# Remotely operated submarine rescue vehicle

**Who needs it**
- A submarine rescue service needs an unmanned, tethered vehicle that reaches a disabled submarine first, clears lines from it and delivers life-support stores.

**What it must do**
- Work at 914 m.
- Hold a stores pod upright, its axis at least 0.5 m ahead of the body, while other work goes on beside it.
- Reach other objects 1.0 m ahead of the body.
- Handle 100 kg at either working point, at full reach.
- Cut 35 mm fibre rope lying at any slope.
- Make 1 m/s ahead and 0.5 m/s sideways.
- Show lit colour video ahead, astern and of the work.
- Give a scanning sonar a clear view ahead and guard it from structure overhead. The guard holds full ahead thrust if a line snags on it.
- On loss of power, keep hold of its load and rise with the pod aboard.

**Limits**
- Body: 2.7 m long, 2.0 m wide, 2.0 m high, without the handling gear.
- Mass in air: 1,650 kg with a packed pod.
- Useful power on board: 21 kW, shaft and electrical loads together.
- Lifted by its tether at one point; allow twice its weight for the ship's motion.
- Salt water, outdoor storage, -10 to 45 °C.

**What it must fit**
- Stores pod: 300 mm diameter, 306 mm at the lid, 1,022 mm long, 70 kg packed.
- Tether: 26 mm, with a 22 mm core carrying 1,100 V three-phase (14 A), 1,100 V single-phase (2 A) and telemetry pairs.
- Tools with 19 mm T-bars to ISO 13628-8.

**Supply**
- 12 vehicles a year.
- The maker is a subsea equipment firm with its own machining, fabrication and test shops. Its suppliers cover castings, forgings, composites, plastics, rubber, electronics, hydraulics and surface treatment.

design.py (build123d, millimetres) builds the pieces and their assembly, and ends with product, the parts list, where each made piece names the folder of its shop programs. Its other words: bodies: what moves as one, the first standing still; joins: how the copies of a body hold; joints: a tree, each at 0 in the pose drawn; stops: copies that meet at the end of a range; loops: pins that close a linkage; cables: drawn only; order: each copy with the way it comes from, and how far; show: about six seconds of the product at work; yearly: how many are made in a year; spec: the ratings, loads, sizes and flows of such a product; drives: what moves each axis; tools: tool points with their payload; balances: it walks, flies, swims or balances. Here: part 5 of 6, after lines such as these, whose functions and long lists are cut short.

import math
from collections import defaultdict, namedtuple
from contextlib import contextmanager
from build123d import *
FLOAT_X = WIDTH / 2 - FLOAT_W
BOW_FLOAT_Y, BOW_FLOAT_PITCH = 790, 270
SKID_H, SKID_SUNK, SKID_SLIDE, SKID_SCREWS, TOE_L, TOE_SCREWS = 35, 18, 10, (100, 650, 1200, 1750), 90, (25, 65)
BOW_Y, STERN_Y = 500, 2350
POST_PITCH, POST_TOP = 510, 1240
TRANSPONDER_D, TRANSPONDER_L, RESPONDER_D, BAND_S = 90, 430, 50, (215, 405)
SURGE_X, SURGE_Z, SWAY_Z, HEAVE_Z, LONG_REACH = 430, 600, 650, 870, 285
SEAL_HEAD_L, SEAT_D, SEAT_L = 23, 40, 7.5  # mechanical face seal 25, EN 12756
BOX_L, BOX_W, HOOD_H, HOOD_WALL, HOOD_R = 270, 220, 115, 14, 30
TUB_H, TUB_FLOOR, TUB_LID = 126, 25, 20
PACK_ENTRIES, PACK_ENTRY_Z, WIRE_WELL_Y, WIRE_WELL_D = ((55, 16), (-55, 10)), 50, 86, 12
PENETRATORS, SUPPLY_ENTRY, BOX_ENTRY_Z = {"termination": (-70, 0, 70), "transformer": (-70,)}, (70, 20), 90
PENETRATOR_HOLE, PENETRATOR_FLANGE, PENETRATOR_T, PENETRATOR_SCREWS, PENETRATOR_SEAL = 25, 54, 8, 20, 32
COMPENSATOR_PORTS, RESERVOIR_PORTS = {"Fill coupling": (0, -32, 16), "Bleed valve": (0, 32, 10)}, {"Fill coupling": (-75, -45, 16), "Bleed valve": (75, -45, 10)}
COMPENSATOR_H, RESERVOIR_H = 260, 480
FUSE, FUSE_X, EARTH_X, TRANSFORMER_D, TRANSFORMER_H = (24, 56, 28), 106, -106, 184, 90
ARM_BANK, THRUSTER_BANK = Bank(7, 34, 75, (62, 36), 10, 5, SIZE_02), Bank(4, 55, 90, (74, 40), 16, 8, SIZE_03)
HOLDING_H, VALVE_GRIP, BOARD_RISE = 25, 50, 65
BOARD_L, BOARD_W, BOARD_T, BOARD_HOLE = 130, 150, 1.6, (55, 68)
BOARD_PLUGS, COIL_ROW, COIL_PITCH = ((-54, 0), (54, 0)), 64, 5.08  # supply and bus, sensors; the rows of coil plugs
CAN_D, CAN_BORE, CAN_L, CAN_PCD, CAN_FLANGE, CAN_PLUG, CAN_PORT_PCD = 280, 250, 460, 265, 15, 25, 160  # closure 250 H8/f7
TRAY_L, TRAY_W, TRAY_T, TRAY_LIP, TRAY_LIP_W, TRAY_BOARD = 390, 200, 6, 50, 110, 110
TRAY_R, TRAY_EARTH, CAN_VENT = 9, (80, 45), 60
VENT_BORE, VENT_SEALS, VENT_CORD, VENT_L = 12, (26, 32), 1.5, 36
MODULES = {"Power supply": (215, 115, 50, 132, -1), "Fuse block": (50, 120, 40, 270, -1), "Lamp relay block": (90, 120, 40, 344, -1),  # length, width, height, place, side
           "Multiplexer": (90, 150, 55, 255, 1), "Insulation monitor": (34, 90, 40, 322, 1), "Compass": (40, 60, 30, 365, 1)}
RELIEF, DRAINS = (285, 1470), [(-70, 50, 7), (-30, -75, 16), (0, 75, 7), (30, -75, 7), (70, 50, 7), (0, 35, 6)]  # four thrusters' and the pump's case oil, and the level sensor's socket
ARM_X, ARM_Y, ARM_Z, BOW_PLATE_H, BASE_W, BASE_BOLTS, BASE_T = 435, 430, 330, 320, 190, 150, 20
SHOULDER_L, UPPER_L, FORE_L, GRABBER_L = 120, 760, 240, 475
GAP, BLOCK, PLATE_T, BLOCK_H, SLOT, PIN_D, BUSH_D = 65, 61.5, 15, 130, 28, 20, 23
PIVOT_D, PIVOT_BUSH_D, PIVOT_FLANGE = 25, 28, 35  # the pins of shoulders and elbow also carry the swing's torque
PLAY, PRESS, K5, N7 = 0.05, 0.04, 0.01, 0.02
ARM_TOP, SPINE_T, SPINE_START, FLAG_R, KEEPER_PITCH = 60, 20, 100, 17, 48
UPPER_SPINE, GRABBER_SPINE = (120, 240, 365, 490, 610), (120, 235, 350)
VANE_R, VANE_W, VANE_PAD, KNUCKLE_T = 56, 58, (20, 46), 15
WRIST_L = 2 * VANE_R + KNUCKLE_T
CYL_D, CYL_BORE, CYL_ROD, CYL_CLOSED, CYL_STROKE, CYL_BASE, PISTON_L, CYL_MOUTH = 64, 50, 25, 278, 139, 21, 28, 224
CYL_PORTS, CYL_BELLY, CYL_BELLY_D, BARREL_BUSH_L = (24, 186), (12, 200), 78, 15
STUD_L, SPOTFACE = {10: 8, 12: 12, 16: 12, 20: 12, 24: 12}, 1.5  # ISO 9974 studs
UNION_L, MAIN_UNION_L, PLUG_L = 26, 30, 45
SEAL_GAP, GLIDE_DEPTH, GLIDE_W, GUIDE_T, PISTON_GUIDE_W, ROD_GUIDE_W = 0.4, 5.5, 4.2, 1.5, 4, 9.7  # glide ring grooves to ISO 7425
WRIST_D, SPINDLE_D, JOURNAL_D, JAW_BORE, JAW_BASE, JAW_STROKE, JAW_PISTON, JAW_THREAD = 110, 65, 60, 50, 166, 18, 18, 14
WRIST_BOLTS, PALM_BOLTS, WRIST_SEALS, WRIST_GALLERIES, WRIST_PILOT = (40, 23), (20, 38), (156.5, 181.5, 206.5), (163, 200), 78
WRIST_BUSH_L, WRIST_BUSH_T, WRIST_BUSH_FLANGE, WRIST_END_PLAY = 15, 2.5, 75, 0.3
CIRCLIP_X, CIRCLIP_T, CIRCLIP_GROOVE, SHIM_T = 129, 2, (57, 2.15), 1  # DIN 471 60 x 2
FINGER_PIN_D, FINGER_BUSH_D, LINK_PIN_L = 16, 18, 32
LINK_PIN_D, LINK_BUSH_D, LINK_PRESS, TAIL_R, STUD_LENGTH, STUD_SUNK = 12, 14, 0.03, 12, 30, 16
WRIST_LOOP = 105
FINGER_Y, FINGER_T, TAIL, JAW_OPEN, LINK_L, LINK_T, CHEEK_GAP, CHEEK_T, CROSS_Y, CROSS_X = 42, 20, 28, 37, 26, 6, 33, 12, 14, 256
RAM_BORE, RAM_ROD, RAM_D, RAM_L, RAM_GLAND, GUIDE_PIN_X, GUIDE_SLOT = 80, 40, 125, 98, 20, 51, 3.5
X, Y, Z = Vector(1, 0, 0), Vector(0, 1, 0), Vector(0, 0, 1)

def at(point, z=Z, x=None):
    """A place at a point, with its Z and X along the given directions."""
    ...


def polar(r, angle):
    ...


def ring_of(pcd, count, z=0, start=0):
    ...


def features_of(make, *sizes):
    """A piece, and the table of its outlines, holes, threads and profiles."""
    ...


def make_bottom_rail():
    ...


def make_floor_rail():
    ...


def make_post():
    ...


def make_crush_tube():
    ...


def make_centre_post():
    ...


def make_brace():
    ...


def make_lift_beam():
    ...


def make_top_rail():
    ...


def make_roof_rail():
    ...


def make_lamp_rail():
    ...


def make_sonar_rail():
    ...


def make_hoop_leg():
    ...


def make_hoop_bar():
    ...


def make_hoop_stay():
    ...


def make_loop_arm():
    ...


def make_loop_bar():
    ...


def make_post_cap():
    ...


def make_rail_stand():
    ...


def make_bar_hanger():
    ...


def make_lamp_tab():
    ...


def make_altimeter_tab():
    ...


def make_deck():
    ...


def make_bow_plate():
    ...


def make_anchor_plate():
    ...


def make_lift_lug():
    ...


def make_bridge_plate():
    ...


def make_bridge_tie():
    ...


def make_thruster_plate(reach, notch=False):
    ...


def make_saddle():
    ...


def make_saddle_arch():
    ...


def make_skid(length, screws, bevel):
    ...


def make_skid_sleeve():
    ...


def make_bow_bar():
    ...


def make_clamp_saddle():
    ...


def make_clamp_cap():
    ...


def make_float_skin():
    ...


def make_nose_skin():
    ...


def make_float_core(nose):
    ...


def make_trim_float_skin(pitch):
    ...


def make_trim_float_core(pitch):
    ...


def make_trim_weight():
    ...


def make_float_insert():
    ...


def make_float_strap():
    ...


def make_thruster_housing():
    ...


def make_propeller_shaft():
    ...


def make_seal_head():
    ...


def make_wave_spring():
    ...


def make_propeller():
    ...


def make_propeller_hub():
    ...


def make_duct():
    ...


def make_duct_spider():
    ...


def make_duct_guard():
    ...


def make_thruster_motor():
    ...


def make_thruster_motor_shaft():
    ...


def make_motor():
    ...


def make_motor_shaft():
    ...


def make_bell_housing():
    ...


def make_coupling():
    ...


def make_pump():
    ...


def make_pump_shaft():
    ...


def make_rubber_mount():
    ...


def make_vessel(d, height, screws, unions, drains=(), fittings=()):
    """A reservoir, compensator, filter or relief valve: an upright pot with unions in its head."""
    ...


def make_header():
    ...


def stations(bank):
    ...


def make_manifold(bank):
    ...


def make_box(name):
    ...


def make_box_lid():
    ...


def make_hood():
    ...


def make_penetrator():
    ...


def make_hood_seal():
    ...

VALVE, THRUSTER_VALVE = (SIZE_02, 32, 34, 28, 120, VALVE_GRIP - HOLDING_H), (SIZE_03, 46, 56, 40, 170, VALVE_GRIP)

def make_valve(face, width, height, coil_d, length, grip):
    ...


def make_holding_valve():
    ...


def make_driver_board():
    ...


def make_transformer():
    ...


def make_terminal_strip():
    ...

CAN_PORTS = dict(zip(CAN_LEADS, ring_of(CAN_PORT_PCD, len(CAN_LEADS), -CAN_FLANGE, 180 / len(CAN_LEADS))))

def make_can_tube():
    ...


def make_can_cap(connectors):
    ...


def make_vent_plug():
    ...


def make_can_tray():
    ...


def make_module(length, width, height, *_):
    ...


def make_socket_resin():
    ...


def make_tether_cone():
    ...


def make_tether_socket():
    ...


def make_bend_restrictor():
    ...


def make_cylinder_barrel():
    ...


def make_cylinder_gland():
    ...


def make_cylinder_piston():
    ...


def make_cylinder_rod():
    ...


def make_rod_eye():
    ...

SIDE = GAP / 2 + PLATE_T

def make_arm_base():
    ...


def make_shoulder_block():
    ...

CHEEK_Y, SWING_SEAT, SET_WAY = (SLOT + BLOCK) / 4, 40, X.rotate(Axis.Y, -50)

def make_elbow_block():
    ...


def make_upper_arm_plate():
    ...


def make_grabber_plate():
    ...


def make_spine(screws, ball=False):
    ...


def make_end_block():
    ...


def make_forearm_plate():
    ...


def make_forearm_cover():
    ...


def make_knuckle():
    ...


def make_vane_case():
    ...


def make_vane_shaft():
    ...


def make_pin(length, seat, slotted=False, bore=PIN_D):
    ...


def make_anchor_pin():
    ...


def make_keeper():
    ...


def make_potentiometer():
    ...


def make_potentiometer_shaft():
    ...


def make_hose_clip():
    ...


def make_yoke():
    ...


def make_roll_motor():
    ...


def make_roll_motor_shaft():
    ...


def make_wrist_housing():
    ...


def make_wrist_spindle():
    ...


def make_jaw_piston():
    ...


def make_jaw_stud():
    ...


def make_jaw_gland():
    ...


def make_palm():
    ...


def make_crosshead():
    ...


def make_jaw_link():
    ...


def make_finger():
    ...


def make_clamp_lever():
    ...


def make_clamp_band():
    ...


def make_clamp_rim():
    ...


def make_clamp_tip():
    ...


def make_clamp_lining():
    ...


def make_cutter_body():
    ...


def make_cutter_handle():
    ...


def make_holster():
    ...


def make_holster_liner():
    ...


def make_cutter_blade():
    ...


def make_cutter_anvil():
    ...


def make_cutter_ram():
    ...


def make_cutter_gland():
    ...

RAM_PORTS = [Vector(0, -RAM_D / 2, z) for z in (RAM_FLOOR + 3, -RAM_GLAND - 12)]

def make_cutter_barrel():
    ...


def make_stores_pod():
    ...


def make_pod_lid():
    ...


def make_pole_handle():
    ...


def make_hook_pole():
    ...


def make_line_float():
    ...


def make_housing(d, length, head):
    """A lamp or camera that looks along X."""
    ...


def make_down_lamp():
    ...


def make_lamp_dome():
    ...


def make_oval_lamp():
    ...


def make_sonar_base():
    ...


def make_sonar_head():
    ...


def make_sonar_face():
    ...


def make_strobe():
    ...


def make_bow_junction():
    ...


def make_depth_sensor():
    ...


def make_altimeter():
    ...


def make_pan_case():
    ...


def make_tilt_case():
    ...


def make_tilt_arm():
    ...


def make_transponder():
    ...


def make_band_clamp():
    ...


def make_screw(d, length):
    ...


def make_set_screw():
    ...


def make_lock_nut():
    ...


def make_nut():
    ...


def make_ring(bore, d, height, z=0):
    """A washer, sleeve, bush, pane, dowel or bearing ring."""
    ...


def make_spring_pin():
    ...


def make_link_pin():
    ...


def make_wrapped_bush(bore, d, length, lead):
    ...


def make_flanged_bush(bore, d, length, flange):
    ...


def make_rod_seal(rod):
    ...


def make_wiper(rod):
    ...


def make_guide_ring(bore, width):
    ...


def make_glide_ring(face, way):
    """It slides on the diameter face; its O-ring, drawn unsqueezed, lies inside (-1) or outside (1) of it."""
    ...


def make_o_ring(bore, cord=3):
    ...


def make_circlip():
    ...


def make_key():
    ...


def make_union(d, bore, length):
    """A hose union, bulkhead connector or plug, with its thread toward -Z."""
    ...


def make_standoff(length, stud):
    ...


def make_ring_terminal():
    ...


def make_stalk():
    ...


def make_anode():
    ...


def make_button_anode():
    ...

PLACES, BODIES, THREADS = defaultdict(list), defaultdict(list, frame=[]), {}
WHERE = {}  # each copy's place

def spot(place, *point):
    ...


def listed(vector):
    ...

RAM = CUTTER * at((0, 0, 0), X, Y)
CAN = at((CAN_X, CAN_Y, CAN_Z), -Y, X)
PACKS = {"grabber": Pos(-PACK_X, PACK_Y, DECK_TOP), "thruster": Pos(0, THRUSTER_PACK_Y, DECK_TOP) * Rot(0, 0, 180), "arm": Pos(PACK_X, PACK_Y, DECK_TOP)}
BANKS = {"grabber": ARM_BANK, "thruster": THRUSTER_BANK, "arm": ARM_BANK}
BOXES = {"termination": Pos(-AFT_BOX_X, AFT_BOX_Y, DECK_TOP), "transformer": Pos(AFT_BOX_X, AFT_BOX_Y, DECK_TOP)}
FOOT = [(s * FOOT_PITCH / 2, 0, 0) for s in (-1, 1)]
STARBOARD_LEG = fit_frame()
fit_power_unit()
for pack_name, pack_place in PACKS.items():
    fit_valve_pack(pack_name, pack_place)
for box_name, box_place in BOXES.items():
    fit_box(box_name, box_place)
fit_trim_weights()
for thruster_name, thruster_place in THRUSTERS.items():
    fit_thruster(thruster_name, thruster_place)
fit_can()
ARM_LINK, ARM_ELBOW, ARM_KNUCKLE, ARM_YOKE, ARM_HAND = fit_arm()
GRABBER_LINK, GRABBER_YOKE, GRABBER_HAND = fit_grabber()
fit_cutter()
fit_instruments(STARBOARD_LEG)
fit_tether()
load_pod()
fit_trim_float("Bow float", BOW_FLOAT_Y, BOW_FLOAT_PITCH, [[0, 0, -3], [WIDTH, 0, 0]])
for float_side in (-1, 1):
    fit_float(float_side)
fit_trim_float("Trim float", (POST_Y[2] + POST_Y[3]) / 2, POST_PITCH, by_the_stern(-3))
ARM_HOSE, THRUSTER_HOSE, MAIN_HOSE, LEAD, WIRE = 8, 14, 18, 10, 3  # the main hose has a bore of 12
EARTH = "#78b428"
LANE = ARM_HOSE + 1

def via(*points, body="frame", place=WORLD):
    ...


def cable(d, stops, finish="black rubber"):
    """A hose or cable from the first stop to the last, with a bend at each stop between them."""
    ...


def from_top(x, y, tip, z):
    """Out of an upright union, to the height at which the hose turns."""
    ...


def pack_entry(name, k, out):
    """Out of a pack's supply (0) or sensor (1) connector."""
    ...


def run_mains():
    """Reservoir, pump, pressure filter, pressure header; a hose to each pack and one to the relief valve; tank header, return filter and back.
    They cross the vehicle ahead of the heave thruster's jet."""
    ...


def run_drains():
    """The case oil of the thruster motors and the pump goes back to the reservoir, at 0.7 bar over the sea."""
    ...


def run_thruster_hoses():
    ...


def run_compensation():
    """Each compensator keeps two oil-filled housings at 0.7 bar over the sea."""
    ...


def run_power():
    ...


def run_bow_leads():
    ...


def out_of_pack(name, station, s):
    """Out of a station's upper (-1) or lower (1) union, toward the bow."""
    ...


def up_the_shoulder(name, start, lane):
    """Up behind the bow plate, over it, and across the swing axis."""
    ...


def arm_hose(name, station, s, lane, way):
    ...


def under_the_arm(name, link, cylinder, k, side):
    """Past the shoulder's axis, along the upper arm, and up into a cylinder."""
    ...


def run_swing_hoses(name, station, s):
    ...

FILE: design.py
def run_arm_lines():
    upper, fore, knuckle, wrist = (dict(body="arm " + body, place=place) for body, place in (("upper arm", ARM_LINK), ("forearm", ARM_ELBOW), ("knuckle", ARM_KNUCKLE), ("wrist", ARM_YOKE)))

    def to_the_wrist(side, k, level):
        y, z = side * (84 + LANE * k), LANE * level
        return via((0, y, z), (170, side * (66 + LANE * k), 42 + z), (UPPER_L - 140, side * (66 + LANE * k), 42 + z), (UPPER_L, y, z), **upper) + via((120, side * (66 + LANE * k), z), **fore)

    run_swing_hoses("arm", 0, 1)
    for k, s in enumerate((-1, 1)):
        arm_hose("arm", 1, s, k - 6, under_the_arm("arm", ARM_LINK, "shoulder", 1 - k, -1))
        arm_hose("arm", 2, s, k - 4, to_the_wrist(-1, 1 - k, 1) + via((FORE_L - 30, -70 + LANE * k, 45), **fore) + via((32, -70 + LANE * k, 103 + LANE * k), (32, s * 12, 103 + LANE * k), (32, s * 12, VANE_R + 21), **knuckle))
        arm_hose("arm", 3, s, k - 2, to_the_wrist(-1, 1 - k, 0) + via((FORE_L, -80 + LANE * k, 0), **fore) + via((70, -85 + LANE * k, 60), **knuckle) + via((20, s * 10, 97), (104, s * 10, 101), (104, s * 10, 75), **wrist))
        port = WRIST_GALLERIES[k]
        arm_hose("arm", 4, s, k + 1, to_the_wrist(1, k, 1) + via((FORE_L, 71 + LANE * k, LANE), **fore) + via((70, 76 + LANE * k, 75), **knuckle) + via((20, 0, 106 + LANE * k), (port, 0, 106 + LANE * k), (port, 0, WRIST_D / 2 - SPOTFACE + UNION_L), **wrist))
        arm_hose("arm", 5, s, k + 3, to_the_wrist(1, k, 0) + via((FORE_L, 90 + LANE * k, 0), **fore) + via((40, 103, s * 12), (WRIST_L - 32, 103, s * 12), (WRIST_L - 32, VANE_R + 21, s * 12), **knuckle))
        arm_hose("arm", 6, s, k + 5, under_the_arm("arm", ARM_LINK, "elbow", k, 1))
    tip, bend = pack_entry("arm", 1, 25)
    start = [tip, bend, (tip.X, bend.Y, 390), (tip.X + 25, 665, 390)]
    cable(6, via(*start, (tip.X + 25, 665, 540), (ARM_X, ARM_Y - 100, 540), (ARM_X, ARM_Y - 100, ARM_Z + BASE_W / 2 + 15)) + via((35, 0, 15), place=WHERE["Potentiometer-1"]))
    trunk = up_the_shoulder("arm", start, 7)
    cable(6, trunk + via((0, 110, 20), (90, 100, 0), (90, SIDE + 15, 0), (35, SIDE + 15, 0), **upper))
    trunk = up_the_shoulder("arm", start, 8) + via((0, 102, 9), (170, 59, 52), (UPPER_L - 150, 59, 52), **upper)
    cable(6, trunk + via((UPPER_L - 110, SIDE + 15, 0), (UPPER_L - 35, SIDE + 15, 0), **upper))
    trunk = up_the_shoulder("arm", start, 9) + via((0, 102, 0), (170, 59, 42), (UPPER_L - 140, 59, 42), (UPPER_L, 102, 0), **upper) + via((120, 84, 0), (FORE_L, 108, -LANE), **fore)
    cable(6, trunk + via((20, 85, -85), (35, 0, -85), (35, 0, -VANE_R), **knuckle))
    cable(6, via((48, 0, -VANE_R), (48, 0, -VANE_R - 20), (48, -VANE_R - 20, -VANE_R - 20), (WRIST_L - 48, -VANE_R - 20, 0), (WRIST_L - 48, -VANE_R, 0), **knuckle))  # the wrist's three sensors share a lead
    loop = via((WRIST_L - 35, -VANE_R, 0), (WRIST_L - 35, -VANE_R - 30, 0), (WRIST_L - 35, -VANE_R - 30, -WRIST_LOOP), **knuckle)  # it crosses the yaw's axis, with slack for the whole range
    cable(6, loop + via((0, 0, -WRIST_LOOP), (104, 0, -WRIST_LOOP), (104, 0, -WRIST_D / 2), **wrist))


def run_grabber_hoses():
    upper, wrist = dict(body="grabber upper arm", place=GRABBER_LINK), dict(body="grabber wrist", place=GRABBER_YOKE)
    run_swing_hoses("grabber", 6, -1)
    for k, s in enumerate((-1, 1)):
        beside = lambda level: via((0, -84 - LANE * k, LANE * level), (170, -66 - LANE * k, 42 + LANE * level), (GRABBER_L - 120, -66 - LANE * k, 42 + LANE * level), (GRABBER_L, -80 - LANE * k, LANE * level), **upper)
        port = WRIST_GALLERIES[k]
        arm_hose("grabber", 1, s, k - 6, under_the_arm("grabber", GRABBER_LINK, "shoulder", 1 - k, -1))
        arm_hose("grabber", 2, s, k - 4, beside(0) + via((50, s * 10, 105), (104, s * 10, 105), (104, s * 10, 75), **wrist))
        arm_hose("grabber", 3, s, k - 2, beside(1) + via((60, 0, 118 + LANE * k), (port, 0, 118 + LANE * k), (port, 0, WRIST_D / 2 - SPOTFACE + UNION_L), **wrist))
        arm_hose("grabber", 4, s, k + 1, via((0, 66 + LANE * k, LANE), (90, 60 + LANE * k, 85), (200, s * 12, ARM_TOP + 6), (GRABBER_L - 160, s * 12, ARM_TOP + 6), (GRABBER_L - 90, s * 12, 110), (GRABBER_L - 32, s * 12, 110), (GRABBER_L - 32, s * 12, VANE_R + 21), **upper))


def run_cutter_hoses():
    """A coiled twin hose of 3 m lets the arm carry the cutter to its full reach."""
    start, turns, r, level = -305, 8, 60, 630
    for k, s in enumerate((-1, 1)):
        x, y, z = out_of_pack("grabber", 5, s)
        tip, bend = (spot(RAM, *RAM_PORTS[k] - Y * (UNION_L - SPOTFACE + out)) for out in (0, 35))
        y_up = y - 45 - 15 * s
        coil = [(start + LANE * (k + n / 2), tip.Y + a, level + b) for n in range(4 * turns) for a, b in [polar(r * math.sqrt(2), -135 - 90 * n)]]
        cable(ARM_HOSE, via((x, y, z), (x, y_up, z), (coil[0][0], y_up, level - r), *coil) + via(bend, tip, body="cutter"))

def run_inner_wires():
    """From the bulkhead connectors to what lies in the packs and boxes, and from each board to its valves' coils."""
    for name, pack in PACKS.items():
        bank, board = BANKS[name], BOARD_RISE + BOARD_T
        floor, (_, _, height, _, length, grip) = pack * Pos(0, 0, bank.height), THRUSTER_VALVE if name == "thruster" else VALVE
        for (x, d), plug, level in zip(PACK_ENTRIES[: 1 if name == "grabber" else 2], BOARD_PLUGS, (85, 80)):
            low = PACK_ENTRY_Z - bank.height
            cable(4, via((x, BOX_W / 2 - STUD_L[d], low), (x, WIRE_WELL_Y - 2, low), (x, WIRE_WELL_Y - 2, level), (*plug, level), (*plug, board), place=floor), "grey rubber")
        for k, x in enumerate(stations(bank)):
            for s in (-1, 1):
                pin, coil = (k - 3) * 2 * COIL_PITCH, VALVE_GRIP - grip + height / 2
                cable(WIRE, via((x, s * length / 2, coil), (0.85 * x, s * 94, coil), (0.85 * x, s * 90, 88 + k), (pin, s * COIL_ROW, 88 + k), (pin, s * COIL_ROW, board), place=floor), "red rubber")
    for name, box in BOXES.items():
        floor, entries, level = box * Pos(0, 0, TUB_FLOOR), PENETRATORS[name] + SUPPLY_ENTRY[:1] * (name == "transformer"), BOX_ENTRY_Z - TUB_FLOOR
        wire = lambda colour, *points: cable(WIRE, via(*points, place=floor), colour + " rubber")

        def inlet(k, s, t, z=None):
            """Out of an entry's inner end, and up to a height."""
            x, y = entries[k] + 4 * s, HOOD_WALL - BOX_W / 2
            return [(x, y, level + 4 * t), (x, y + 14 - 4 * t, level + 4 * t), *[(x, y + 14 - 4 * t, z)] * bool(z)]

        for k in range(len(entries)):  # each lead's earth core goes to the stud
            wire(EARTH, *inlet(k, 0, 1, 95), (EARTH_X, 0, 95), (EARTH_X, 40, 30), (EARTH_X, 40, 2.5), (EARTH_X, 17, 2.5))
        wire("grey", *inlet(0, 1, 1, 98), *inlet(-1, -1, 1, 98)[::-1])  # the telemetry pairs pass through
        if name == "termination":
            for k in (0, 1):  # tether and motor: three phases, on one strip
                for s, colour in ((-1, "brown"), (0, "black"), (1, "grey")):
                    wire(colour, *inlet(k, s, 0), *from_top(-27 + 36 * s, 57 - 24 * k, 38, level)[::-1])
            for k in (0, 2):  # tether and transformer: one phase, on the other
                for s, colour in ((-1, "brown"), (1, "blue")):
                    wire(colour, *inlet(k, s, -1), *from_top(9 + 18 * s, -33 - 12 * k, 38, level - 8)[::-1])
        else:
            for s, colour in ((-1, "brown"), (1, "blue")):  # both legs of the secondary are fused
                wire(colour, *inlet(0, s, 0, 99), *from_top(-60, s * 10, TRANSFORMER_H, 99)[::-1])
                wire(colour, (60, 18 + s * 4, TRANSFORMER_H), (60, 18 + s * 4, 99.5), (FUSE_X + s * 6, 18, 99.5), (FUSE_X + s * 6, 18, FUSE[2]))
                wire(colour, *from_top(FUSE_X + s * 6, -18, FUSE[2], level), *inlet(1, s, 0)[::-1])


def run_can_wires():
    """The supply connector brings 120 V, the telemetry pairs and earth; the others lead to lamps, packs and instruments."""
    tray = CAN * at((0, 0, CAN_PLUG), Y, -X)

    def connector(name):
        x, z, _ = CAN_PORTS[name]
        return [(-x, STUD_L[16] - CAN_FLANGE - CAN_PLUG, z), (-x, 30, z)]

    def module(name, x, y=0):
        _, _, height, place, side = MODULES[name]
        return [(x, place + y, side * height + TRAY_T * (side > 0)), (x, place + y, side * 80)]

    def lead(a, b, colour="grey"):
        """From one side of the tray to the other, a lead goes round its edge."""
        (x0, y0, z0), (x1, y1, z1) = a[-1], b[-1]
        s = math.copysign(1, x0)
        round_the_edge = [(s * 82, 0.7 * y0 + 0.3 * y1, math.copysign(70, z0)), (s * 116, (y0 + y1) / 2, 0), (s * 82, 0.3 * y0 + 0.7 * y1, math.copysign(70, z1))]
        cable(4, via(*a, *round_the_edge * (z0 * z1 < 0), *b[::-1], place=tray), colour + " rubber")

    plug = [(BOARD_PLUGS[0][0], TRAY_BOARD, z) for z in (TRAY_T + 15 + BOARD_T, 60)]
    lead(connector("supply"), module("Power supply", -40, 60), "brown")
    lead(connector("supply"), [(TRAY_EARTH[0], TRAY_EARTH[1] + y, TRAY_T + z) for y, z in ((17, 2.5), (45, 2.5), (45, 60))], EARTH)
    lead(module("Insulation monitor", 35), [(TRAY_EARTH[0], TRAY_EARTH[1] + y, TRAY_T + z) for y, z in ((17, 2.5), (55, 2.5), (55, 60))], EARTH)
    lead(module("Lamp relay block", -15, 30), module("Insulation monitor", -35), "brown")
    lead(module("Multiplexer", -20, 30), module("Insulation monitor", -15))
    for name, x in (("supply", -45), ("aft lamp", 15), ("bow", -30)):
        lead(connector(name), module("Lamp relay block", x, -30), "brown")
    lead(connector("supply"), module("Multiplexer", -40, -30))
    lead(module("Power supply", 40, 60), module("Fuse block", 40, -15), "red")
    for name, x in (("aft camera", -25), ("grabber", 30), ("thruster", 60), ("altimeter", 45), ("bow", -55), ("arm", -65)):  # each lead's pairs, and its own fused 24 V
        lead(connector(name), module("Multiplexer", x, -30))
        lead(connector(name), module("Fuse block", 0.8 * x, 0), "red")
    for way, x in ((module("Multiplexer", 45, 30), 45), (module("Compass", 20), 25), (module("Insulation monitor", 15), 10), (plug, -30)):
        lead(module("Fuse block", x, 15), way, "red")
    lead(module("Fuse block", -45, 15), module("Multiplexer", -50, 30))
    lead(module("Multiplexer", 0, 30), module("Compass", 0))
    lead(module("Multiplexer", -15, -30), plug)
    lead([(0, TRAY_BOARD + COIL_ROW, z) for _, _, z in plug], module("Lamp relay block", 30), "red")


run_mains()
run_drains()
run_thruster_hoses()
run_compensation()
run_power()
run_bow_leads()
run_arm_lines()
run_grabber_hoses()
run_cutter_hoses()
run_inner_wires()
run_can_wires()

# ---------------------------------------------------------------- The assembly


def copies(piece, make, *sizes):
    """All copies of a piece, at their places; its threads are noted for the product."""
    part, features = features_of(make, *sizes)
    THREADS[piece] = [{"male": f.get("male", False), "d": f["d"], "pitch": f["pitch"], "from": listed(f["at"]), "to": listed(f["at"] + f["along"] * f["depth"])} for f in features if f["kind"] in ("tap", "thread")]
    return [place * part for place in PLACES[piece]]


if __name__ == "__main__":
    assembly = Compound(children=[
        *copies("Bottom rail", make_bottom_rail),  # Bottom rail
        *copies("Floor rail", make_floor_rail),  # Floor rail
        *copies("Deck", make_deck),  # Deck
        *copies("Saddle", make_saddle),  # Saddle
        *copies("Post", make_post),  # Post
        *copies("Crush tube", make_crush_tube),  # Crush tube
        *copies("Brace", make_brace),  # Brace
        *copies("Lift beam", make_lift_beam),  # Lift beam
        *copies("Centre post", make_centre_post),  # Centre post
        *copies("Bow plate", make_bow_plate),  # Bow plate
        *copies("Anchor plate", make_anchor_plate),  # Anchor plate
        *copies("Sway plate", make_thruster_plate, LONG_REACH),  # Sway plate
        *copies("Heave plate", make_thruster_plate, LONG_REACH, True),  # Heave plate
        *copies("Surge plate", make_thruster_plate, FLOAT_X - 8 - SURGE_X),  # Surge plate
        *copies("Top rail", make_top_rail),  # Top rail
        *copies("Roof rail", make_roof_rail),  # Roof rail
        *copies("Lamp rail", make_lamp_rail),  # Lamp rail
        *copies("Bar hanger", make_bar_hanger),  # Bar hanger
        *copies("Rail stand", make_rail_stand),  # Rail stand
        *copies("Sonar rail", make_sonar_rail),  # Sonar rail
        *copies("Lift lug", make_lift_lug),  # Lift lug
        *copies("Lamp tab", make_lamp_tab),  # Lamp tab
        *copies("Altimeter tab", make_altimeter_tab),  # Altimeter tab
        *copies("Post cap", make_post_cap),  # Post cap
        *copies("Hoop leg", make_hoop_leg),  # Hoop leg
        *copies("Hoop bar", make_hoop_bar),  # Hoop bar
        *copies("Hoop stay", make_hoop_stay),  # Hoop stay
        *copies("Loop arm", make_loop_arm),  # Loop arm
        *copies("Loop bar", make_loop_bar),  # Loop bar
        *copies("Skid", make_skid, STERN_Y - BOW_Y, SKID_SCREWS, 30),  # Skid
        *copies("Skid toe", make_skid, TOE_L, TOE_SCREWS, 0),  # Skid toe
        *copies("Skid sleeve", make_skid_sleeve),  # Skid sleeve
        *copies("Bow bar", make_bow_bar),  # Bow bar
        *copies("Clamp saddle", make_clamp_saddle),  # Clamp saddle
        *copies("Clamp cap", make_clamp_cap),  # Clamp cap
        *copies("Saddle arch", make_saddle_arch),  # Saddle arch
        *copies("Anode", make_anode),  # Anode
        *copies("Button anode", make_button_anode),  # Button anode
        *copies("Float skin", make_float_skin),  # Float skin
        *copies("Nose skin", make_nose_skin),  # Nose skin
        *copies("Float core", make_float_core, False),  # Float core
        *copies("Nose core", make_float_core, True),  # Nose core
        *copies("Trim float skin", make_trim_float_skin, POST_PITCH),  # Trim float skin
        *copies("Trim float core", make_trim_float_core, POST_PITCH),  # Trim float core
        *copies("Bow float skin", make_trim_float_skin, BOW_FLOAT_PITCH),  # Bow float skin
        *copies("Bow float core", make_trim_float_core, BOW_FLOAT_PITCH),  # Bow float core
        *copies("Trim weight", make_trim_weight),  # Trim weight
        *copies("Float insert", make_float_insert),  # Float insert
        *copies("Bow strap", make_float_strap),  # Bow strap
        *copies("Float strap", make_float_strap),  # Float strap
        *copies("Motor", make_motor),  # Motor
        *copies("Motor shaft", make_motor_shaft),  # Motor shaft
        *copies("Coupling", make_coupling),  # Coupling
        *copies("Bell housing", make_bell_housing),  # Bell housing
        *copies("Pump", make_pump),  # Pump
        *copies("Pump shaft", make_pump_shaft),  # Pump shaft
        *copies("Rubber mount", make_rubber_mount),  # Rubber mount
        *copies("Reservoir", make_vessel, 220, RESERVOIR_H, ring_of(150, 3, start=90), ((-50, 16), (50, 22)), DRAINS, RESERVOIR_PORTS.values()),  # Reservoir
        *copies("Filter", make_vessel, 100, 280, FOOT, ((-24, 16), (24, 16))),  # Filter
        *copies("Relief valve", make_vessel, 100, 90, FOOT, ((-24, 16), (24, 16))),  # Relief valve
        *copies("Compensator", make_vessel, 110, COMPENSATOR_H, FOOT, ((-24, 10), (24, 10)), (), COMPENSATOR_PORTS.values()),  # Compensator
        *copies("Header", make_header),  # Header
        *copies("Arm manifold", make_manifold, ARM_BANK),  # Arm manifold
        *copies("Thruster manifold", make_manifold, THRUSTER_BANK),  # Thruster manifold
        *copies("Valve", make_valve, *VALVE),  # Valve
        *copies("Holding valve", make_holding_valve),  # Holding valve
        *copies("Thruster valve", make_valve, *THRUSTER_VALVE),  # Thruster valve
        *copies("Driver board", make_driver_board),  # Driver board
        *copies("Hood", make_hood),  # Hood
        *copies("Termination box", make_box, "termination"),  # Termination box
        *copies("Transformer box", make_box, "transformer"),  # Transformer box
        *copies("Box lid", make_box_lid),  # Box lid
        *copies("Hood seal", make_hood_seal),  # Hood seal
        *copies("Transformer", make_transformer),  # Transformer
        *copies("Fuse holder", make_module, *FUSE),  # Fuse holder
        *copies("Earth terminal", make_ring_terminal),  # Earth terminal
        *copies("Terminal strip", make_terminal_strip),  # Terminal strip
        *copies("Can tube", make_can_tube),  # Can tube
        *copies("Connector cap", make_can_cap, True),  # Connector cap
        *copies("Blind cap", make_can_cap, False),  # Blind cap
        *copies("Can tray", make_can_tray),  # Can tray
        *copies("Power supply", make_module, *MODULES["Power supply"]),  # Power supply
        *copies("Fuse block", make_module, *MODULES["Fuse block"]),  # Fuse block
        *copies("Lamp relay block", make_module, *MODULES["Lamp relay block"]),  # Lamp relay block
        *copies("Multiplexer", make_module, *MODULES["Multiplexer"]),  # Multiplexer
        *copies("Insulation monitor", make_module, *MODULES["Insulation monitor"]),  # Insulation monitor
        *copies("Compass", make_module, *MODULES["Compass"]),  # Compass
        *copies("Thruster housing", make_thruster_housing),  # Thruster housing
        *copies("Propeller shaft", make_propeller_shaft),  # Propeller shaft
        *copies("Thrust bearing outer ring", make_ring, 34.2, 52, 15),  # Thrust bearing outer ring
        *copies("Thrust bearing inner ring", make_ring, 25, 33.6, 15),  # Thrust bearing inner ring
        *copies("Wave spring", make_wave_spring),  # Wave spring
        *copies("Seal head", make_seal_head),  # Seal head
        *copies("Seal seat", make_ring, 27, SEAT_D + PRESS, SEAT_L),  # Seal seat
        *copies("Thruster motor", make_thruster_motor),  # Thruster motor
        *copies("Thruster motor shaft", make_thruster_motor_shaft),  # Thruster motor shaft
        *copies("Duct", make_duct),  # Duct
        *copies("Duct spider", make_duct_spider),  # Duct spider
        *copies("Key", make_key),  # Key
        *copies("Propeller hub", make_propeller_hub),  # Propeller hub
        *copies("Propeller", make_propeller),  # Propeller
        *copies("Duct guard", make_duct_guard),  # Duct guard
        *copies("Arm base", make_arm_base),  # Arm base
        *copies("Shoulder block", make_shoulder_block),  # Shoulder block
        *copies("Upper arm plate", make_upper_arm_plate),  # Upper arm plate
        *copies("Arm spine", make_spine, UPPER_SPINE, True),  # Arm spine
        *copies("Elbow block", make_elbow_block),  # Elbow block
        *copies("Forearm plate", make_forearm_plate),  # Forearm plate
        *copies("Forearm cover", make_forearm_cover),  # Forearm cover
        *copies("Knuckle", make_knuckle),  # Knuckle
        *copies("Grabber plate", make_grabber_plate),  # Grabber plate
        *copies("Grabber spine", make_spine, GRABBER_SPINE),  # Grabber spine
        *copies("End block", make_end_block),  # End block
        *copies("Vane actuator", make_vane_case),  # Vane actuator
        *copies("Vane actuator shaft", make_vane_shaft),  # Vane actuator shaft
        *copies("Swing pin", make_pin, BASE_W - 1, SWING_SEAT, True),  # Swing pin
        *copies("Pivot pin", make_pin, 2 * SIDE - 1, CHEEK_Y, True, PIVOT_D),  # Pivot pin
        *copies("Rod pin", make_pin, BLOCK - 0.5, CHEEK_Y),  # Rod pin
        *copies("Anchor pin", make_anchor_pin),  # Anchor pin
        *copies("Keeper", make_keeper),  # Keeper
        *copies("Flanged bush", make_flanged_bush, PIN_D, BUSH_D, PLATE_T, 30),  # Flanged bush
        *copies("Pivot bush", make_flanged_bush, PIVOT_D, PIVOT_BUSH_D, PLATE_T, PIVOT_FLANGE),  # Pivot bush
        *copies("Potentiometer", make_potentiometer),  # Potentiometer
        *copies("Potentiometer shaft", make_potentiometer_shaft),  # Potentiometer shaft
        *copies("Hose clip", make_hose_clip),  # Hose clip
        *copies("Cylinder barrel", make_cylinder_barrel),  # Cylinder barrel
        *copies("Cylinder gland", make_cylinder_gland),  # Cylinder gland
        *copies("Cylinder piston", make_cylinder_piston),  # Cylinder piston
        *copies("Cylinder rod", make_cylinder_rod),  # Cylinder rod
        *copies("Piston seal 50", make_glide_ring, CYL_BORE, -1),  # Piston seal 50
        *copies("Piston seal 80", make_glide_ring, RAM_BORE, -1),  # Piston seal 80
        *copies("Piston guide ring 50", make_guide_ring, CYL_BORE - 2 * GUIDE_T, PISTON_GUIDE_W),  # Piston guide ring 50
        *copies("Piston guide ring 80", make_guide_ring, RAM_BORE - 2 * GUIDE_T, PISTON_GUIDE_W),  # Piston guide ring 80
        *copies("Rod seal", make_rod_seal, CYL_ROD),  # Rod seal
        *copies("Rod guide ring", make_guide_ring, CYL_ROD, ROD_GUIDE_W),  # Rod guide ring
        *copies("Wiper", make_wiper, CYL_ROD),  # Wiper
        *copies("Ram seal", make_rod_seal, RAM_ROD),  # Ram seal
        *copies("Ram guide ring", make_guide_ring, RAM_ROD, ROD_GUIDE_W),  # Ram guide ring
        *copies("Ram wiper", make_wiper, RAM_ROD),  # Ram wiper
        *copies("Rod eye", make_rod_eye),  # Rod eye
        *copies("Barrel bush", make_wrapped_bush, PIN_D, BUSH_D, BARREL_BUSH_L, 1),  # Barrel bush
        *copies("Eye bush", make_wrapped_bush, PIN_D, BUSH_D, 25, 1),  # Eye bush
        *copies("Yoke", make_yoke),  # Yoke
        *copies("Roll motor", make_roll_motor),  # Roll motor
        *copies("Roll motor shaft", make_roll_motor_shaft),  # Roll motor shaft
        *copies("Wrist housing", make_wrist_housing),  # Wrist housing
        *copies("Rear wrist bush", make_flanged_bush, JOURNAL_D, JOURNAL_D + 2 * WRIST_BUSH_T, WRIST_BUSH_L, WRIST_BUSH_FLANGE),  # Rear wrist bush
        *copies("Front wrist bush", make_flanged_bush, SPINDLE_D, SPINDLE_D + 2 * WRIST_BUSH_T, WRIST_BUSH_L, WRIST_BUSH_FLANGE),  # Front wrist bush
        *copies("Rotary seal", make_glide_ring, SPINDLE_D - PLAY, 1),  # Rotary seal
        *copies("Wrist shim", make_ring, JOURNAL_D + 0.1, WRIST_BUSH_FLANGE, SHIM_T),  # Wrist shim
        *copies("Wrist spindle", make_wrist_spindle),  # Wrist spindle
        *copies("Circlip", make_circlip),  # Circlip
        *copies("Jaw piston", make_jaw_piston),  # Jaw piston
        *copies("Jaw stud", make_jaw_stud),  # Jaw stud
        *copies("Jaw gland", make_jaw_gland),  # Jaw gland
        *copies("Palm", make_palm),  # Palm
        *copies("Crosshead", make_crosshead),  # Crosshead
        *copies("Jaw link", make_jaw_link),  # Jaw link
        *copies("Spring pin", make_spring_pin),  # Spring pin
        *copies("Link pin", make_link_pin),  # Link pin
        *copies("Link bush", make_wrapped_bush, LINK_PIN_D + PRESS, LINK_BUSH_D, FINGER_T, 0.6),  # Link bush
        *copies("Finger", make_finger),  # Finger
        *copies("Finger bush", make_wrapped_bush, FINGER_PIN_D, FINGER_BUSH_D, FINGER_T, 0.6),  # Finger bush
        *copies("Finger spacer", make_ring, FINGER_PIN_D + 0.2, 28, LINK_T, -LINK_T / 2),  # Finger spacer
        *copies("Finger pin", make_pin, CHEEK_GAP + 2 * CHEEK_T, (CHEEK_GAP + CHEEK_T) / 2, False, FINGER_PIN_D),  # Finger pin
        *copies("Clamp jaw lever", make_clamp_lever),  # Clamp jaw lever
        *copies("Clamp jaw band", make_clamp_band),  # Clamp jaw band
        *copies("Clamp jaw rim", make_clamp_rim),  # Clamp jaw rim
        *copies("Clamp jaw tip", make_clamp_tip),  # Clamp jaw tip
        *copies("Clamp jaw lining", make_clamp_lining),  # Clamp jaw lining
        *copies("Cutter body", make_cutter_body),  # Cutter body
        *copies("Cutter anvil", make_cutter_anvil),  # Cutter anvil
        *copies("Cutter ram", make_cutter_ram),  # Cutter ram
        *copies("Cutter gland", make_cutter_gland),  # Cutter gland
        *copies("Cutter blade", make_cutter_blade),  # Cutter blade
        *copies("Cutter barrel", make_cutter_barrel),  # Cutter barrel
        *copies("Guide pin", make_ring, 0, 6 + PRESS, 24),  # Guide pin
        *copies("Cutter handle", make_cutter_handle),  # Cutter handle
        *copies("Holster", make_holster),  # Holster
        *copies("Holster liner", make_holster_liner),  # Holster liner
        *copies("Stores pod", make_stores_pod),  # Stores pod
        *copies("Pod lid", make_pod_lid),  # Pod lid
        *copies("Pole handle", make_pole_handle),  # Pole handle
        *copies("Hook pole", make_hook_pole),  # Hook pole
        *copies("Float stalk", make_stalk),  # Float stalk
        *copies("Line float", make_line_float),  # Line float
        *copies("Lamp", make_housing, 56, 120, 74),  # Lamp
        *copies("Lamp glass", make_ring, 0, 60, 8),  # Lamp glass
        *copies("Down lamp", make_down_lamp),  # Down lamp
        *copies("Down lamp dome", make_lamp_dome),  # Down lamp dome
        *copies("Oval lamp", make_oval_lamp),  # Oval lamp
        *copies("Oval lamp lens", make_ring, 0, 36, 8, 47),  # Oval lamp lens
        *copies("Camera", make_housing, 62, 170, 72),  # Camera
        *copies("Camera port", make_ring, 0, 58, 8),  # Camera port
        *copies("Pan case", make_pan_case),  # Pan case
        *copies("Tilt case", make_tilt_case),  # Tilt case
        *copies("Tilt arm", make_tilt_arm),  # Tilt arm
        *copies("Sonar", make_sonar_base),  # Sonar
        *copies("Sonar head", make_sonar_head),  # Sonar head
        *copies("Sonar face", make_sonar_face),  # Sonar face
        *copies("Sonar hydrophone", make_ring, 0, 50, 78, 244),  # Sonar hydrophone
        *copies("Bow junction", make_bow_junction),  # Bow junction
        *copies("Strobe", make_strobe),  # Strobe
        *copies("Strobe lens", make_ring, 20, 68, 24, 100),  # Strobe lens
        *copies("Depth sensor", make_depth_sensor),  # Depth sensor
        *copies("Altimeter", make_altimeter),  # Altimeter
        *copies("Transponder", make_transponder),  # Transponder
        *copies("Responder", make_ring, 0, RESPONDER_D, 290),  # Responder
        *copies("Band clamp", make_band_clamp),  # Band clamp
        *copies("Bridge plate", make_bridge_plate),  # Bridge plate
        *copies("Bridge tie", make_bridge_tie),  # Bridge tie
        *copies("Tether socket", make_tether_socket),  # Tether socket
        *copies("Tether cone", make_tether_cone),  # Tether cone
        *copies("Socket resin", make_socket_resin),  # Socket resin
        *copies("Bend restrictor", make_bend_restrictor),  # Bend restrictor
        *copies("Union M10", make_union, 10, 4, UNION_L),  # Union M10
        *copies("Union M16", make_union, 16, 9, MAIN_UNION_L),  # Union M16
        *copies("Plug M10", make_union, 10, 0, 0),  # Plug M10
        *copies("Plug M16", make_union, 16, 0, 0),  # Plug M16
        *copies("Sensor connector", make_union, 10, 0, PLUG_L),  # Sensor connector
        *copies("Lamp connector", make_union, 12, 0, PLUG_L),  # Lamp connector
        *copies("Bulkhead connector", make_union, 16, 0, PLUG_L),  # Bulkhead connector
        *copies("Supply connector", make_union, 20, 0, PLUG_L),  # Supply connector
        *copies("Trunk connector", make_union, 24, 0, PLUG_L),  # Trunk connector
        *copies("Penetrator", make_penetrator),  # Penetrator
        *copies("Hood relief valve", make_union, 16, 0, 24),  # Hood relief valve
        *copies("Bleed valve", make_union, 10, 0, 18),  # Bleed valve
        *copies("Fill coupling", make_union, 16, 0, 40),  # Fill coupling
        *copies("Vent plug", make_vent_plug),  # Vent plug
        *copies("Standoff M4x65", make_standoff, BOARD_RISE, 8),  # Standoff M4x65
        *copies("Standoff M4x15", make_standoff, 15, 6),  # Standoff M4x15
        *copies("Set screw with thread lock", make_set_screw),  # Set screw with thread lock
        *copies("Washer M16", make_ring, 17, 30, 3),  # Washer M16
        *copies("Large washer M16", make_ring, 17, 50, 3),  # Large washer M16
        *copies("Nut M12", make_nut),  # Nut M12
        *copies("Lock nut M16", make_lock_nut),  # Lock nut M16
        *copies("O-ring 9.5x1.5", make_o_ring, VENT_BORE - 2.5, VENT_CORD),  # O-ring 9.5x1.5
        *copies("O-ring 32x3", make_o_ring, PENETRATOR_SEAL),  # O-ring 32x3
        *copies("O-ring 46x3", make_o_ring, 46),  # O-ring 46x3
        *copies("O-ring 47x3", make_o_ring, 47),  # O-ring 47x3
        *copies("O-ring 77x3", make_o_ring, 77),  # O-ring 77x3
        *copies("O-ring 96x3", make_o_ring, 96),  # O-ring 96x3
        *copies("O-ring 135x3", make_o_ring, 135),  # O-ring 135x3
        *copies("O-ring 245x3", make_o_ring, 245),  # O-ring 245x3
        *copies("Screw M4x8", make_screw, 4, 8),  # Screw M4x8
        *copies("Screw M4x10", make_screw, 4, 10),  # Screw M4x10
        *copies("Screw M4x16", make_screw, 4, 16),  # Screw M4x16
        *copies("Screw M5x8", make_screw, 5, 8),  # Screw M5x8
        *copies("Screw M5x12 with thread lock", make_screw, 5, 12),  # Screw M5x12 with thread lock
        *copies("Screw M5x16", make_screw, 5, 16),  # Screw M5x16
        *copies("Screw M5x30", make_screw, 5, 30),  # Screw M5x30
        *copies("Screw M5x60", make_screw, 5, 60),  # Screw M5x60
        *copies("Screw M6x16 with thread lock", make_screw, 6, 16),  # Screw M6x16 with thread lock
        *copies("Screw M6x25", make_screw, 6, 25),  # Screw M6x25
        *copies("Screw M8x20 with thread lock", make_screw, 8, 20),  # Screw M8x20 with thread lock
        *copies("Screw M8x25", make_screw, 8, 25),  # Screw M8x25
        *copies("Screw M8x30", make_screw, 8, 30),  # Screw M8x30
        *copies("Screw M8x35", make_screw, 8, 35),  # Screw M8x35
        *copies("Screw M8x40", make_screw, 8, 40),  # Screw M8x40
        *copies("Screw M8x45", make_screw, 8, 45),  # Screw M8x45
        *copies("Screw M8x70", make_screw, 8, 70),  # Screw M8x70
        *copies("Screw M8x80", make_screw, 8, 80),  # Screw M8x80
        *copies("Screw M8x110", make_screw, 8, 110),  # Screw M8x110
        *copies("Screw M10x25", make_screw, 10, 25),  # Screw M10x25
        *copies("Screw M10x30", make_screw, 10, 30),  # Screw M10x30
        *copies("Screw M10x35", make_screw, 10, 35),  # Screw M10x35
        *copies("Screw M10x60", make_screw, 10, 60),  # Screw M10x60
        *copies("Screw M10x110", make_screw, 10, 110),  # Screw M10x110
        *copies("Screw M12x35", make_screw, 12, 35),  # Screw M12x35
        *copies("Screw M12x140", make_screw, 12, 140),  # Screw M12x140
        *copies("Screw M16x65", make_screw, 16, 65),  # Screw M16x65
        *copies("Screw M16x100", make_screw, 16, 100),  # Screw M16x100
    ])

OIL_BAR = 207  # oil also fills the hoods, the boxes and the bearing housings, and is no piece
AL, SHEET, SS = "aluminium 6061-T6", "aluminium 5052-H32", "stainless steel 316"
DRAWN = SS  # pins and rods are of strain-hardened bar, ASTM A276 condition S, which yields at 515 MPa; the rods carry 20 um of hard chrome
BLADE = "stainless steel 420"  # it must hold an edge; it is greased and rinsed at each dive, and changed as it wears
PU, GUIDE = "polyurethane rubber, 93 Shore A", "acetal (POM)"
BLACK, CHARCOAL, YELLOW, ANODISED = "#14141a paint", "#3c404a paint", "#f2d032 paint", "black anodised"
MOTOR = "oil-filled subsea induction motor, four poles, 1100 V 19 kW, 1750 rpm"
PUMP_NAME = "pressure-compensated piston pump 28 cm3, SAE B, 207 bar"
THRUSTER_MOTOR = "reversible hydraulic piston motor 12.5 cm3, 207 bar, 38 N m"
VANE = "hydraulic double-vane rotary actuator, 100 deg, 1200 N m at 207 bar, with potentiometer"
ROLL_MOTOR = "subsea hydraulic gerotor motor 80 cm3, 210 N m at 207 bar, with an epoxy-painted case, a stainless shaft and an absolute magnetic encoder, 5 V, one analogue output"
POT = "oil-filled potentiometer 10k, 6 mm shaft with a tang"
CORE, CORE_MATERIAL = "pourable syntactic buoyancy resin, 400 kg/m3, rated to 1000 m", "epoxy with hollow glass spheres"
POD = "emergency life-support stores pod 300 x 1020, packed"
POLE = "hook pole with T-handle, ISO 13628-8"
LAMP, DOWN_LAMP, OVAL_LAMP = (f"subsea halogen {kind} 120 V 250 W" for kind in ("spot lamp", "dome lamp", "flood lamp"))
CAMERA = "subsea colour camera 24 V 6 W"
PAN_TILT = "oil-filled pan-and-tilt unit, two worm gear motors 60:1 with potentiometers and RS-485, 24 V 30 W, 30 N m"
SONAR = "scanning sonar with gear motor and encoder, 24 V 20 W"
STROBE = "xenon strobe and radio beacon, with its own cells"


def made(material, finish, **words):
    return {"material": material, "finish": finish, **words}


def bought(name, material, finish, grams, **words):
    return {"bought": name, "material": material, "finish": finish, "grams": grams, **words}


def standard(name, material=SS, finish="stainless steel"):  # screws and nuts are A4-80
    return {"bought": name, "material": material, "finish": finish}


PIECES = {
    "Bottom rail": made(AL, BLACK),
    "Floor rail": made(AL, BLACK),
    "Deck": made(AL, BLACK),
    "Saddle": made(AL, BLACK),
    "Post": made(AL, BLACK),
    "Crush tube": made(AL, BLACK),
    "Brace": made(AL, BLACK),
    "Lift beam": made(AL, BLACK),
    "Centre post": made(AL, BLACK),
    "Bow plate": made(AL, BLACK),
    "Anchor plate": made(AL, BLACK),
    "Sway plate": made(AL, BLACK),
    "Heave plate": made(AL, BLACK),
    "Surge plate": made(AL, BLACK),
    "Top rail": made(AL, BLACK),
    "Roof rail": made(AL, BLACK),
    "Lamp rail": made(AL, CHARCOAL),

    "Bar hanger": made(AL, BLACK),
    "Rail stand": made(AL, BLACK),
    "Sonar rail": made(AL, CHARCOAL),
    "Lift lug": made(AL, BLACK),
    "Lamp tab": made(AL, BLACK),
    "Altimeter tab": made(AL, BLACK),
    "Post cap": made(AL, BLACK),
    "Hoop leg": made(AL, BLACK),
    "Hoop bar": made(AL, BLACK),
    "Hoop stay": made(AL, BLACK),
    "Loop arm": made(AL, BLACK),
    "Loop bar": made(AL, BLACK),
    "Skid": made("HDPE", "#aab4b8 plastic"),
    "Skid toe": made("HDPE", "#aab4b8 plastic"),
    "Skid sleeve": bought("headed compression limiter 6.5 x 10 x 17, head 20", SS, "stainless steel", 10),
    "Bow bar": made(SHEET, "#aeb6c0 paint"),
    "Clamp saddle": made(AL, ANODISED),
    "Clamp cap": made(AL, ANODISED),
    "Saddle arch": made(AL, ANODISED),
    "Anode": bought("zinc anode 110 x 32", "zinc", "zinc", 1800),
    "Button anode": bought("zinc anode 36 x 14, for M6", "zinc", "zinc", 75),
    "Float skin": made("HDPE", "#f4cc14 plastic"),
    "Nose skin": made("HDPE", "#f4cc14 plastic"),
    "Float core": bought(CORE + ", 390 l", CORE_MATERIAL, "#e8e2d0 plastic", 155000),
    "Nose core": bought(CORE + ", 21 l", CORE_MATERIAL, "#e8e2d0 plastic", 8300),
    "Trim float skin": made("HDPE", "black plastic"),
    "Trim float core": bought(CORE + ", 130 l", CORE_MATERIAL, "#e8e2d0 plastic", 51500),
    "Bow float skin": made("HDPE", "black plastic"),
    "Bow float core": bought(CORE + ", 79 l", CORE_MATERIAL, "#e8e2d0 plastic", 31500),
    "Trim weight": bought("lead trim weight 10 kg, dipped", "lead", BLACK, 10000),
    "Float insert": made(AL, ANODISED),
    "Bow strap": bought("stainless band clamp 13 x 0.8, olive coated", SS, "#8a7a1c paint", 145, flexible=True),
    "Float strap": bought("stainless band clamp 13 x 0.8, yellow coated", SS, "#d8bc28 paint", 145, flexible=True),
    "Motor": bought(MOTOR, "aluminium", BLACK, 136000),
    "Motor shaft": bought(MOTOR, SS, "steel", 1900),
    "Coupling": bought("gear coupling 42 to 22.2, keyed", "steel", "steel", 3000),
    "Bell housing": made(AL, ANODISED),
    "Pump": bought(PUMP_NAME, "cast iron", BLACK, 17700),
    "Pump shaft": bought(PUMP_NAME, "steel", "steel", 310),
    "Rubber mount": bought("rubber buffer 50 x 30, M10 stud and thread", "rubber CR", "black rubber", 150),
    "Reservoir": bought("spring-loaded oil reservoir 13 l, rolling diaphragm, 0.7 bar, with an overfill relief at 1.5 bar and a 5 V level sensor", "acetal (POM)", "black plastic", 22000),
    "Filter": bought("oil filter 10 um, 60 l/min, 250 bar, with bypass valve", SS, "stainless steel", 7000),
    "Relief valve": bought("relief valve 230 bar, 60 l/min, in a body with two ports", "aluminium", ANODISED, 2100),
    "Compensator": bought("oil compensator 1.5 l, 0.7 bar", "acetal (POM)", "black plastic", 3200),
    "Header": made(AL, ANODISED),
    "Arm manifold": made(AL, ANODISED),
    "Thruster manifold": made(AL, ANODISED),
    "Valve": bought("4/3 proportional valve NG3, ISO 4401-02, 5 l/min at 10 bar, 24 V 0.4 A, 315 bar, with its port seals", "steel", "blackened steel", 650),
    "Holding valve": bought("sandwich valve NG3, ISO 4401-02, two pilot-operated checks and two port reliefs at 230 bar, with its port seals", "steel", "blackened steel", 480),
    "Thruster valve": bought("4/3 proportional valve NG6, ISO 4401-03, 30 l/min at 10 bar, A and B open to tank at centre, 24 V 0.8 A, 315 bar, with its port seals", "steel", "blackened steel", 1900),
    "Driver board": made("FR4", "green"),
    "Hood": made(AL, ANODISED),
    "Termination box": made(AL, ANODISED),
    "Transformer box": made(AL, ANODISED),
    "Box lid": made(AL, ANODISED),
    "Hood seal": bought("O-ring 270 x 3 NBR, laid in its groove", "rubber NBR", "black rubber", 8),
    "Transformer": bought("toroidal transformer 1100 V to 120 V, 2.5 kVA, oil-immersed", "copper", "copper", 15000),
    "Fuse holder": bought("two-pole fuse holder with 20 A 250 V fuses, for use in oil", "PA6", "black plastic", 60),
    "Earth terminal": bought("ring terminal M5 with teeth, 2.5 mm2", "copper", "tin", 2),
    "Terminal strip": bought("terminal strip, 8 ways, 3 kV 30 A", "PA6", "grey plastic", 300),
    "Can tube": made(AL, ANODISED),
    "Connector cap": made(AL, ANODISED),
    "Blind cap": made(AL, ANODISED),
    "Can tray": made(SHEET, "aluminium"),
    "Power supply": bought("enclosed power supply 120 V to 24 V 600 W", "aluminium", "aluminium", 1300),
    "Fuse block": bought("24 V distribution block with 16 electronic fuses, each set from 1 to 6 A, read and switched over RS-485", "PA6", "grey plastic", 260),
    "Lamp relay block": bought("solid-state relay block, 6 x 120 V 3 A, fused", "PA6", "black plastic", 450),
    "Multiplexer": bought("telemetry multiplexer with video switch, 4 video, 12 RS-485, 24 V 14 W", "aluminium", "aluminium", 750),
    "Insulation monitor": bought("insulation monitor for an unearthed 120 V supply, trips under 50 kohm, 24 V 3 W", "PA6", "grey plastic", 200),
    "Compass": bought("fluxgate compass with pitch and roll, 24 V 1 W", "ABS", "black plastic", 120),
    "Thruster housing": made(AL, ANODISED),
    "Propeller shaft": made(SS, "stainless steel"),
    "Thrust bearing outer ring": bought("angular contact ball bearing 7205 B, 25 x 52 x 15", "steel", "steel", 90),
    "Thrust bearing inner ring": bought("angular contact ball bearing 7205 B, 25 x 52 x 15", "steel", "steel", 45),
    "Wave spring": bought("nested wave spring 42 x 51, 5 turns of 0.7, 7.4 free, 1.7 kN at 6", "stainless spring steel 301", "stainless steel", 18, flexible=True),
    "Seal head": bought("mechanical face seal 25, EN 12756, NBR bellows with a carbon face and a 316 spring, 12 bar, either way of turning", "rubber NBR", "black rubber", 45),
    "Seal seat": bought("seat for a mechanical face seal 25, EN 12756, 40 x 7.5, silicon carbide in an NBR cup", "silicon carbide", "grey plastic", 14),
    "Thruster motor": bought(THRUSTER_MOTOR, "cast iron", BLACK, 4700),
    "Thruster motor shaft": bought(THRUSTER_MOTOR, "steel", "steel", 245),
    "Duct": made("acetal (POM)", "black plastic"),
    "Duct spider": made(AL, ANODISED),
    "Key": bought("parallel key DIN 6885 A 6 x 6 x 32", SS, "stainless steel", 9),
    "Propeller hub": made(SS, "stainless steel"),
    "Propeller": made("PA12", "black plastic"),
    "Duct guard": made(SHEET, ANODISED),
    "Arm base": made(AL, ANODISED),
    "Shoulder block": made(AL, ANODISED),
    "Upper arm plate": made(AL, ANODISED),
    "Arm spine": made(AL, ANODISED),
    "Elbow block": made(AL, ANODISED),
    "Forearm plate": made(AL, ANODISED),
    "Forearm cover": made(SHEET, ANODISED),
    "Knuckle": made(AL, ANODISED),
    "Grabber plate": made(AL, ANODISED),
    "Grabber spine": made(AL, ANODISED),
    "End block": made(AL, ANODISED),
    "Vane actuator": bought(VANE, "aluminium", ANODISED, 2000),
    "Vane actuator shaft": bought(VANE, SS, "stainless steel", 1300),
    "Swing pin": made(DRAWN, "stainless steel"),
    "Pivot pin": made(DRAWN, "stainless steel"),
    "Rod pin": made(DRAWN, "stainless steel"),
    "Anchor pin": made(DRAWN, "stainless steel"),
    "Keeper": made(SS, "stainless steel"),
    "Flanged bush": bought("flanged composite bush 20 x 23 x 16.5, flange 30", "bronze", "bronze", 17),
    "Pivot bush": bought("flanged composite bush 25 x 28 x 16.5, flange 35", "bronze", "bronze", 21),
    "Potentiometer": bought(POT, SS, "stainless steel", 150),
    "Potentiometer shaft": bought(POT, SS, "stainless steel", 4),
    "Hose clip": bought("rubber-lined P-clip 35 mm, band 15 wide, M6", SS, "black rubber", 25),
    "Cylinder barrel": made(AL, ANODISED),
    "Cylinder gland": made(AL, ANODISED),
    "Cylinder piston": made("phosphor bronze", "bronze"),
    "Cylinder rod": made(DRAWN, "chrome"),
    **{f"Piston seal {d}": bought(f"double-acting hydraulic piston seal {d} x {d - 11} x 4.2, glide ring on an O-ring, 400 bar", PU, "blue", d / 12) for d in (CYL_BORE, RAM_BORE)},
    **{f"Piston guide ring {d}": bought(f"split guide ring {d} x {d - 3} x 4", GUIDE, "black plastic", d / 55, flexible=True) for d in (CYL_BORE, RAM_BORE)},
    "Rod seal": bought("hydraulic rod seal 25 x 33 x 5, polyurethane u-cup, 400 bar", PU, "blue", 1.75),
    "Rod guide ring": bought("split guide ring 25 x 28 x 9.7", GUIDE, "black plastic", 1.6, flexible=True),
    "Wiper": bought("hydraulic rod wiper 25 x 33 x 4 / 6.5", PU, "blue", 1.7),
    "Ram seal": bought("hydraulic rod seal 40 x 48 x 5, polyurethane u-cup, 400 bar", PU, "blue", 2.7),
    "Ram guide ring": bought("split guide ring 40 x 43 x 9.7", GUIDE, "black plastic", 2.6, flexible=True),
    "Ram wiper": bought("hydraulic rod wiper 40 x 48 x 4 / 6.5", PU, "blue", 2.6),
    "Rod eye": made(SS, "stainless steel"),
    "Barrel bush": bought("wrapped composite bush 20 x 23 x 15", "bronze", "bronze", 12),
    "Eye bush": bought("wrapped composite bush 20 x 23 x 25", "bronze", "bronze", 19),
    "Yoke": made(AL, ANODISED),
    "Roll motor": bought(ROLL_MOTOR, "steel", BLACK, 2600),
    "Roll motor shaft": bought(ROLL_MOTOR, SS, "stainless steel", 180),
    "Wrist housing": made(AL, ANODISED),
    "Rear wrist bush": bought("flanged composite bush 60 x 65 x 17.5, flange 75, for sea water", "bronze", "bronze", 90),
    "Front wrist bush": bought("flanged composite bush 65 x 70 x 17.5, flange 75, for sea water", "bronze", "bronze", 88),
    "Rotary seal": bought("double-acting hydraulic rotary seal 65 x 76 x 4.2, glide ring on an O-ring, 300 bar", PU, "blue", 6),
    "Wrist shim": bought("shim ring 60 x 75 x 1, DIN 988, stainless", SS, "stainless steel", 12),
    "Wrist spindle": made(SS, "chrome"),
    "Circlip": bought("external circlip DIN 471 60 x 2", "stainless spring steel 301", "stainless steel", 13, flexible=True),
    "Jaw piston": made(DRAWN, "chrome"),
    "Jaw stud": bought("stud DIN 976 M14 x 1.5 x 30, A4-80, with thread lock", SS, "stainless steel", 32),
    "Jaw gland": made("phosphor bronze", "bronze"),
    "Palm": made(AL, ANODISED),
    "Crosshead": made(SS, "stainless steel"),
    "Jaw link": made(SS, "stainless steel"),
    "Spring pin": bought("slotted spring pin ISO 8752 12 x 30, heavy duty, stainless", "stainless spring steel 301", "stainless steel", 17),
    "Link pin": bought("dowel ISO 8734 12 m6 x 32, ground, 17-4PH", "stainless steel 17-4PH", "stainless steel", 28),
    "Link bush": bought("wrapped composite bush 12 x 14 x 20, PTFE-lined bronze, for sea water", "bronze", "bronze", 6),
    "Finger": made(SS, "stainless steel"),
    "Finger bush": bought("wrapped composite bush 16 x 18 x 20", "bronze", "bronze", 8),
    "Finger spacer": made("acetal (POM)", "white plastic"),
    "Finger pin": made(DRAWN, "stainless steel"),
    "Clamp jaw lever": made(AL, BLACK),
    "Clamp jaw band": made(AL, BLACK),
    "Clamp jaw rim": made(AL, "aluminium"),
    "Clamp jaw tip": made(AL, "aluminium"),
    "Clamp jaw lining": made("rubber CR", "black rubber"),
    "Cutter body": made(AL, ANODISED),
    "Cutter anvil": made("phosphor bronze", "bronze"),
    "Cutter ram": made(DRAWN, "chrome"),
    "Cutter gland": made(AL, ANODISED),
    "Cutter blade": made(BLADE, "stainless steel"),
    "Cutter barrel": made(AL, ANODISED),
    "Guide pin": bought("oversize dowel 6.04 x 24, ground stainless", SS, "stainless steel", 5),
    "Cutter handle": bought("T-bar handle 19, ISO 13628-8, on a flange with four M8", SS, "stainless steel", 470),
    "Holster": made(AL, BLACK),
    "Holster liner": made("PA12", "black plastic"),
    "Stores pod": bought(POD, "aluminium", YELLOW, 68000, prop=True),
    "Pod lid": bought(POD, "aluminium", "#4a4e58 paint", 2400, prop=True),
    "Pole handle": bought(POLE, SS, YELLOW, 600, prop=True),
    "Hook pole": bought(POLE, "aluminium", BLACK, 900, prop=True),
    "Float stalk": standard("ROD M12x130"),
    "Line float": bought("line float 130 with M12 thread, rated to 1000 m", "ABS", "#f0dc3c plastic", 600),
    "Lamp": bought(LAMP, "aluminium", ANODISED, 1300),
    "Lamp glass": bought(LAMP, "glass", "clear", 55),
    "Down lamp": bought(DOWN_LAMP, "aluminium", "white paint", 600),
    "Down lamp dome": bought(DOWN_LAMP, "glass", "#dfe8ec plastic", 200),
    "Oval lamp": bought(OVAL_LAMP, "aluminium", "white paint", 1200),
    "Oval lamp lens": bought(OVAL_LAMP, "glass", "#8c9498 plastic", 20),
    "Camera": bought(CAMERA, "aluminium", ANODISED, 1900),
    "Camera port": bought(CAMERA, "glass", "clear", 50),
    "Pan case": bought(PAN_TILT, "aluminium", ANODISED, 3400),
    "Tilt case": bought(PAN_TILT, "aluminium", ANODISED, 1800),
    "Tilt arm": bought(PAN_TILT, "aluminium", ANODISED, 400),
    "Sonar": bought(SONAR, "aluminium", ANODISED, 1500),
    "Sonar head": bought(SONAR, "aluminium", "#3a3234 paint", 3500),
    "Sonar face": bought(SONAR, "polyurethane", "#c8964a plastic", 90),
    "Sonar hydrophone": bought(SONAR, "polyurethane", "#7a4434 plastic", 300),
    "Bow junction": bought("oil-filled junction box with its own bladder, 12 subsea sockets", "acetal (POM)", "black plastic", 1100),
    "Strobe": bought(STROBE, "aluminium", "#565c68 paint", 1300),
    "Strobe lens": bought(STROBE, "PC", "#a83c4c plastic", 90),
    "Depth sensor": bought("depth sensor 100 bar, 24 V 1 W", "aluminium", "#2f6ea8 paint", 1200),
    "Altimeter": bought("altimeter 500 kHz, 24 V 2 W", "aluminium", ANODISED, 900),
    "Transponder": bought("acoustic tracking transponder, with its own cells", "aluminium", "#24262e paint", 5000),
    "Responder": bought("acoustic emergency responder, with its own cells", "aluminium", BLACK, 1200),
    "Band clamp": bought("stainless band clamp 14 x 0.8 with buckle", SS, "stainless steel", 40, flexible=True),
    "Bridge plate": made(AL, ANODISED),
    "Bridge tie": made(AL, ANODISED),
    "Tether socket": made(SS, "stainless steel"),
    "Tether cone": made(SS, "stainless steel"),
    "Socket resin": bought("pourable socketing resin, 65 ml", "epoxy", "#b8a888 plastic", 110),
